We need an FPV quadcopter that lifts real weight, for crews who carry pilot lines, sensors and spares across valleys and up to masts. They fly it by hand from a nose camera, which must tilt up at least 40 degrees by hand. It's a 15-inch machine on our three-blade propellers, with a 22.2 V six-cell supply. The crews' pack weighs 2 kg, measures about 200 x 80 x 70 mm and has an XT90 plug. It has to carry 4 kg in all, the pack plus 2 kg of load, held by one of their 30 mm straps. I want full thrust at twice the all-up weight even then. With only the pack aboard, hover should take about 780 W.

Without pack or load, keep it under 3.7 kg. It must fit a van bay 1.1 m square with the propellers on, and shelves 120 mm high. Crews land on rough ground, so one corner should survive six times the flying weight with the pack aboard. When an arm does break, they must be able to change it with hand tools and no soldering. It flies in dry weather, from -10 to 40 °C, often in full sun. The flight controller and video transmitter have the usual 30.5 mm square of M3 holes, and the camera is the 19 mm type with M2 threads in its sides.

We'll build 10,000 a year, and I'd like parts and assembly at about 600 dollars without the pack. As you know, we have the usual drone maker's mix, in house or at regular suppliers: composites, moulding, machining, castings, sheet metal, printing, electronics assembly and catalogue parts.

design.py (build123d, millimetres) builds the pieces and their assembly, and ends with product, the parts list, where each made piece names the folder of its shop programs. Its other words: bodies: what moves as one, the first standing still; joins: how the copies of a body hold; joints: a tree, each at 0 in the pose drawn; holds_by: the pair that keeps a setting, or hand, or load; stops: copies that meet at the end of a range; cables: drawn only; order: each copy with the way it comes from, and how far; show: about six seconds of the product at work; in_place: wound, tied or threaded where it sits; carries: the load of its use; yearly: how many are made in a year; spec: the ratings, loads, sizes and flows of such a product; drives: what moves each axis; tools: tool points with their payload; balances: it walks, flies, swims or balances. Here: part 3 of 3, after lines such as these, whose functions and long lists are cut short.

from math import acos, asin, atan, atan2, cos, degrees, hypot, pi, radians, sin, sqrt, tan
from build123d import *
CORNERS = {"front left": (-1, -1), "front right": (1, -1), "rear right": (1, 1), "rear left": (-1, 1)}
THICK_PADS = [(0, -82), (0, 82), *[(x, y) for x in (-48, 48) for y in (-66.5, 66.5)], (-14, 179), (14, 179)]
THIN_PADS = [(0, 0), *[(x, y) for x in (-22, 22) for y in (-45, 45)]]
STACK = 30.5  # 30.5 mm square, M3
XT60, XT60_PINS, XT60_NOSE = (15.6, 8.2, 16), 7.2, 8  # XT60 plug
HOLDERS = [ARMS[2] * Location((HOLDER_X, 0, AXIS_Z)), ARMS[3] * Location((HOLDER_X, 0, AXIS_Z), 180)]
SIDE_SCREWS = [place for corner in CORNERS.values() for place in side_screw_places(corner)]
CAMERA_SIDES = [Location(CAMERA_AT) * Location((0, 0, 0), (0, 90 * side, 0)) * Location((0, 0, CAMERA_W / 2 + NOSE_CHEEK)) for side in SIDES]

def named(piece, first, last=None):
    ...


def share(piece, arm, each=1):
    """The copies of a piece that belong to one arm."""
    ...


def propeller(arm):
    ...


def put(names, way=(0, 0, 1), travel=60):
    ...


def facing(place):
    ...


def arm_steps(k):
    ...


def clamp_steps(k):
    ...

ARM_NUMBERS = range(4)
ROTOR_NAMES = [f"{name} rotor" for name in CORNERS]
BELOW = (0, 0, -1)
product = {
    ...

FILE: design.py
    "order": [
        *[step for k in ARM_NUMBERS for step in arm_steps(k) + clamp_steps(k)],
        {"group": "board", "steps": [put(["Distribution board-1"]), put(named("Arm socket", 1, 4) + named("Signal socket", 1, 4))]},
        put(["Bottom plate-1"]), put(named("Lower clamp", 1, 4)), put(named("Standoff", 1, 6)), put(named("Belly screw", 1, 22), BELOW),
        put(named("Board screw", 1, 4) + named("Stack screw", 1, 4) + named("Transmitter screw", 1, 4), BELOW), put(named("Spacer", 1, 8)),
        put(["@board"]), put(["Video transmitter-1", "Receiver-1"]), put(named("Stack post", 1, 4)),
        put(["Flight controller-1", *named("Grommet", 1, 4)]), put(named("Stack nut", 1, 12)),
        # each arm drops onto its peg; its plugs, which hang out of its mouth, are pushed home on the open board
        *[put([f"@arm {k + 1}"]) for k in ARM_NUMBERS],
        *[{"put": share("Arm plug", k), "path": [[0, sy * (XT60_NOSE + 0.5), 0], [0, 0, 40]]} for k, (_, sy) in enumerate(CORNERS.values())], put(named("Signal plug", 1, 4)),
        *[put([f"@upper clamp {k + 1}"]) for k in ARM_NUMBERS], put(named("Pinch screw", 1, 8)),
        put(["Camera mount-1", "Tail mount-1"]), put(["Camera-1", "Camera lens-1"]),
        *[put([f"{piece}-{k + 1}"], facing(place), 20) for k, place in enumerate(CAMERA_SIDES) for piece in ("Camera washer", "Camera screw")],
        put(["Aerial jack-1"], (0, -1, 0), 33), put(["Jack nut-1"], (0, 1, 0), 20), put(["Video aerial-1"], (0, 1, 0), 20),
        put(["Battery plug-1"]), put(named("Mount ring", 1, 4)),
        put(["Top plate-1"]), {"put": ["Lead tie-1"], "in_place": "tied"},
        put(named("Clamp screw", 1, 8) + named("Deck screw", 1, 6)), put(["Lid-1"]), put(named("Lid screw", 1, 8)),
        put(["Side cover-1"], (1, 0, 0)), put(["Side cover-2"], (-1, 0, 0)),
        *[put(share("Side screw", k, 2), facing(SIDE_SCREWS[2 * k]), 15) for k in ARM_NUMBERS],
        *[put([f"Aerial holder-{k + 1}"], facing(place * Location((0, 0, 0), (35, 0, 0)))) for k, place in enumerate(HOLDERS)],
        {"put": named("Holder tie", 1, 4), "in_place": "tied"}, put(named("Patch aerial", 1, 2)),
        put(named("Thick pad", 1, len(THICK_PADS)) + named("Thin pad", 1, len(THIN_PADS)) + ["Oblong pad-1"]),
        put([propeller(k) for k in ARM_NUMBERS]), put(named("Propeller washer", 1, 4)), put(named("Propeller nut", 1, 4)),
    ],
    "show": [
        {"move": {"camera tilt": 30}, "seconds": 1},
        {"move": {name: 360 for name in ROTOR_NAMES}, "seconds": 1.5},
        {"move": {name: 2520 for name in ROTOR_NAMES}, "seconds": 3, "steady": True},
        {"move": {"camera tilt": 0, **{name: 2880 for name in ROTOR_NAMES}}, "seconds": 1},
    ],
    "spec": {
        "grams": 3050,
        "volts": 22.2, "watts": 780,  # in hover, an estimate
        "loads": [{"on": f"Motor base-{k + 1}", "newtons": 36, "way": [0, 0, 1]} for k in ARM_NUMBERS],  # full thrust
        "mates": [["Bottom plate-1", f"holes {STACK}"]],
    },
}
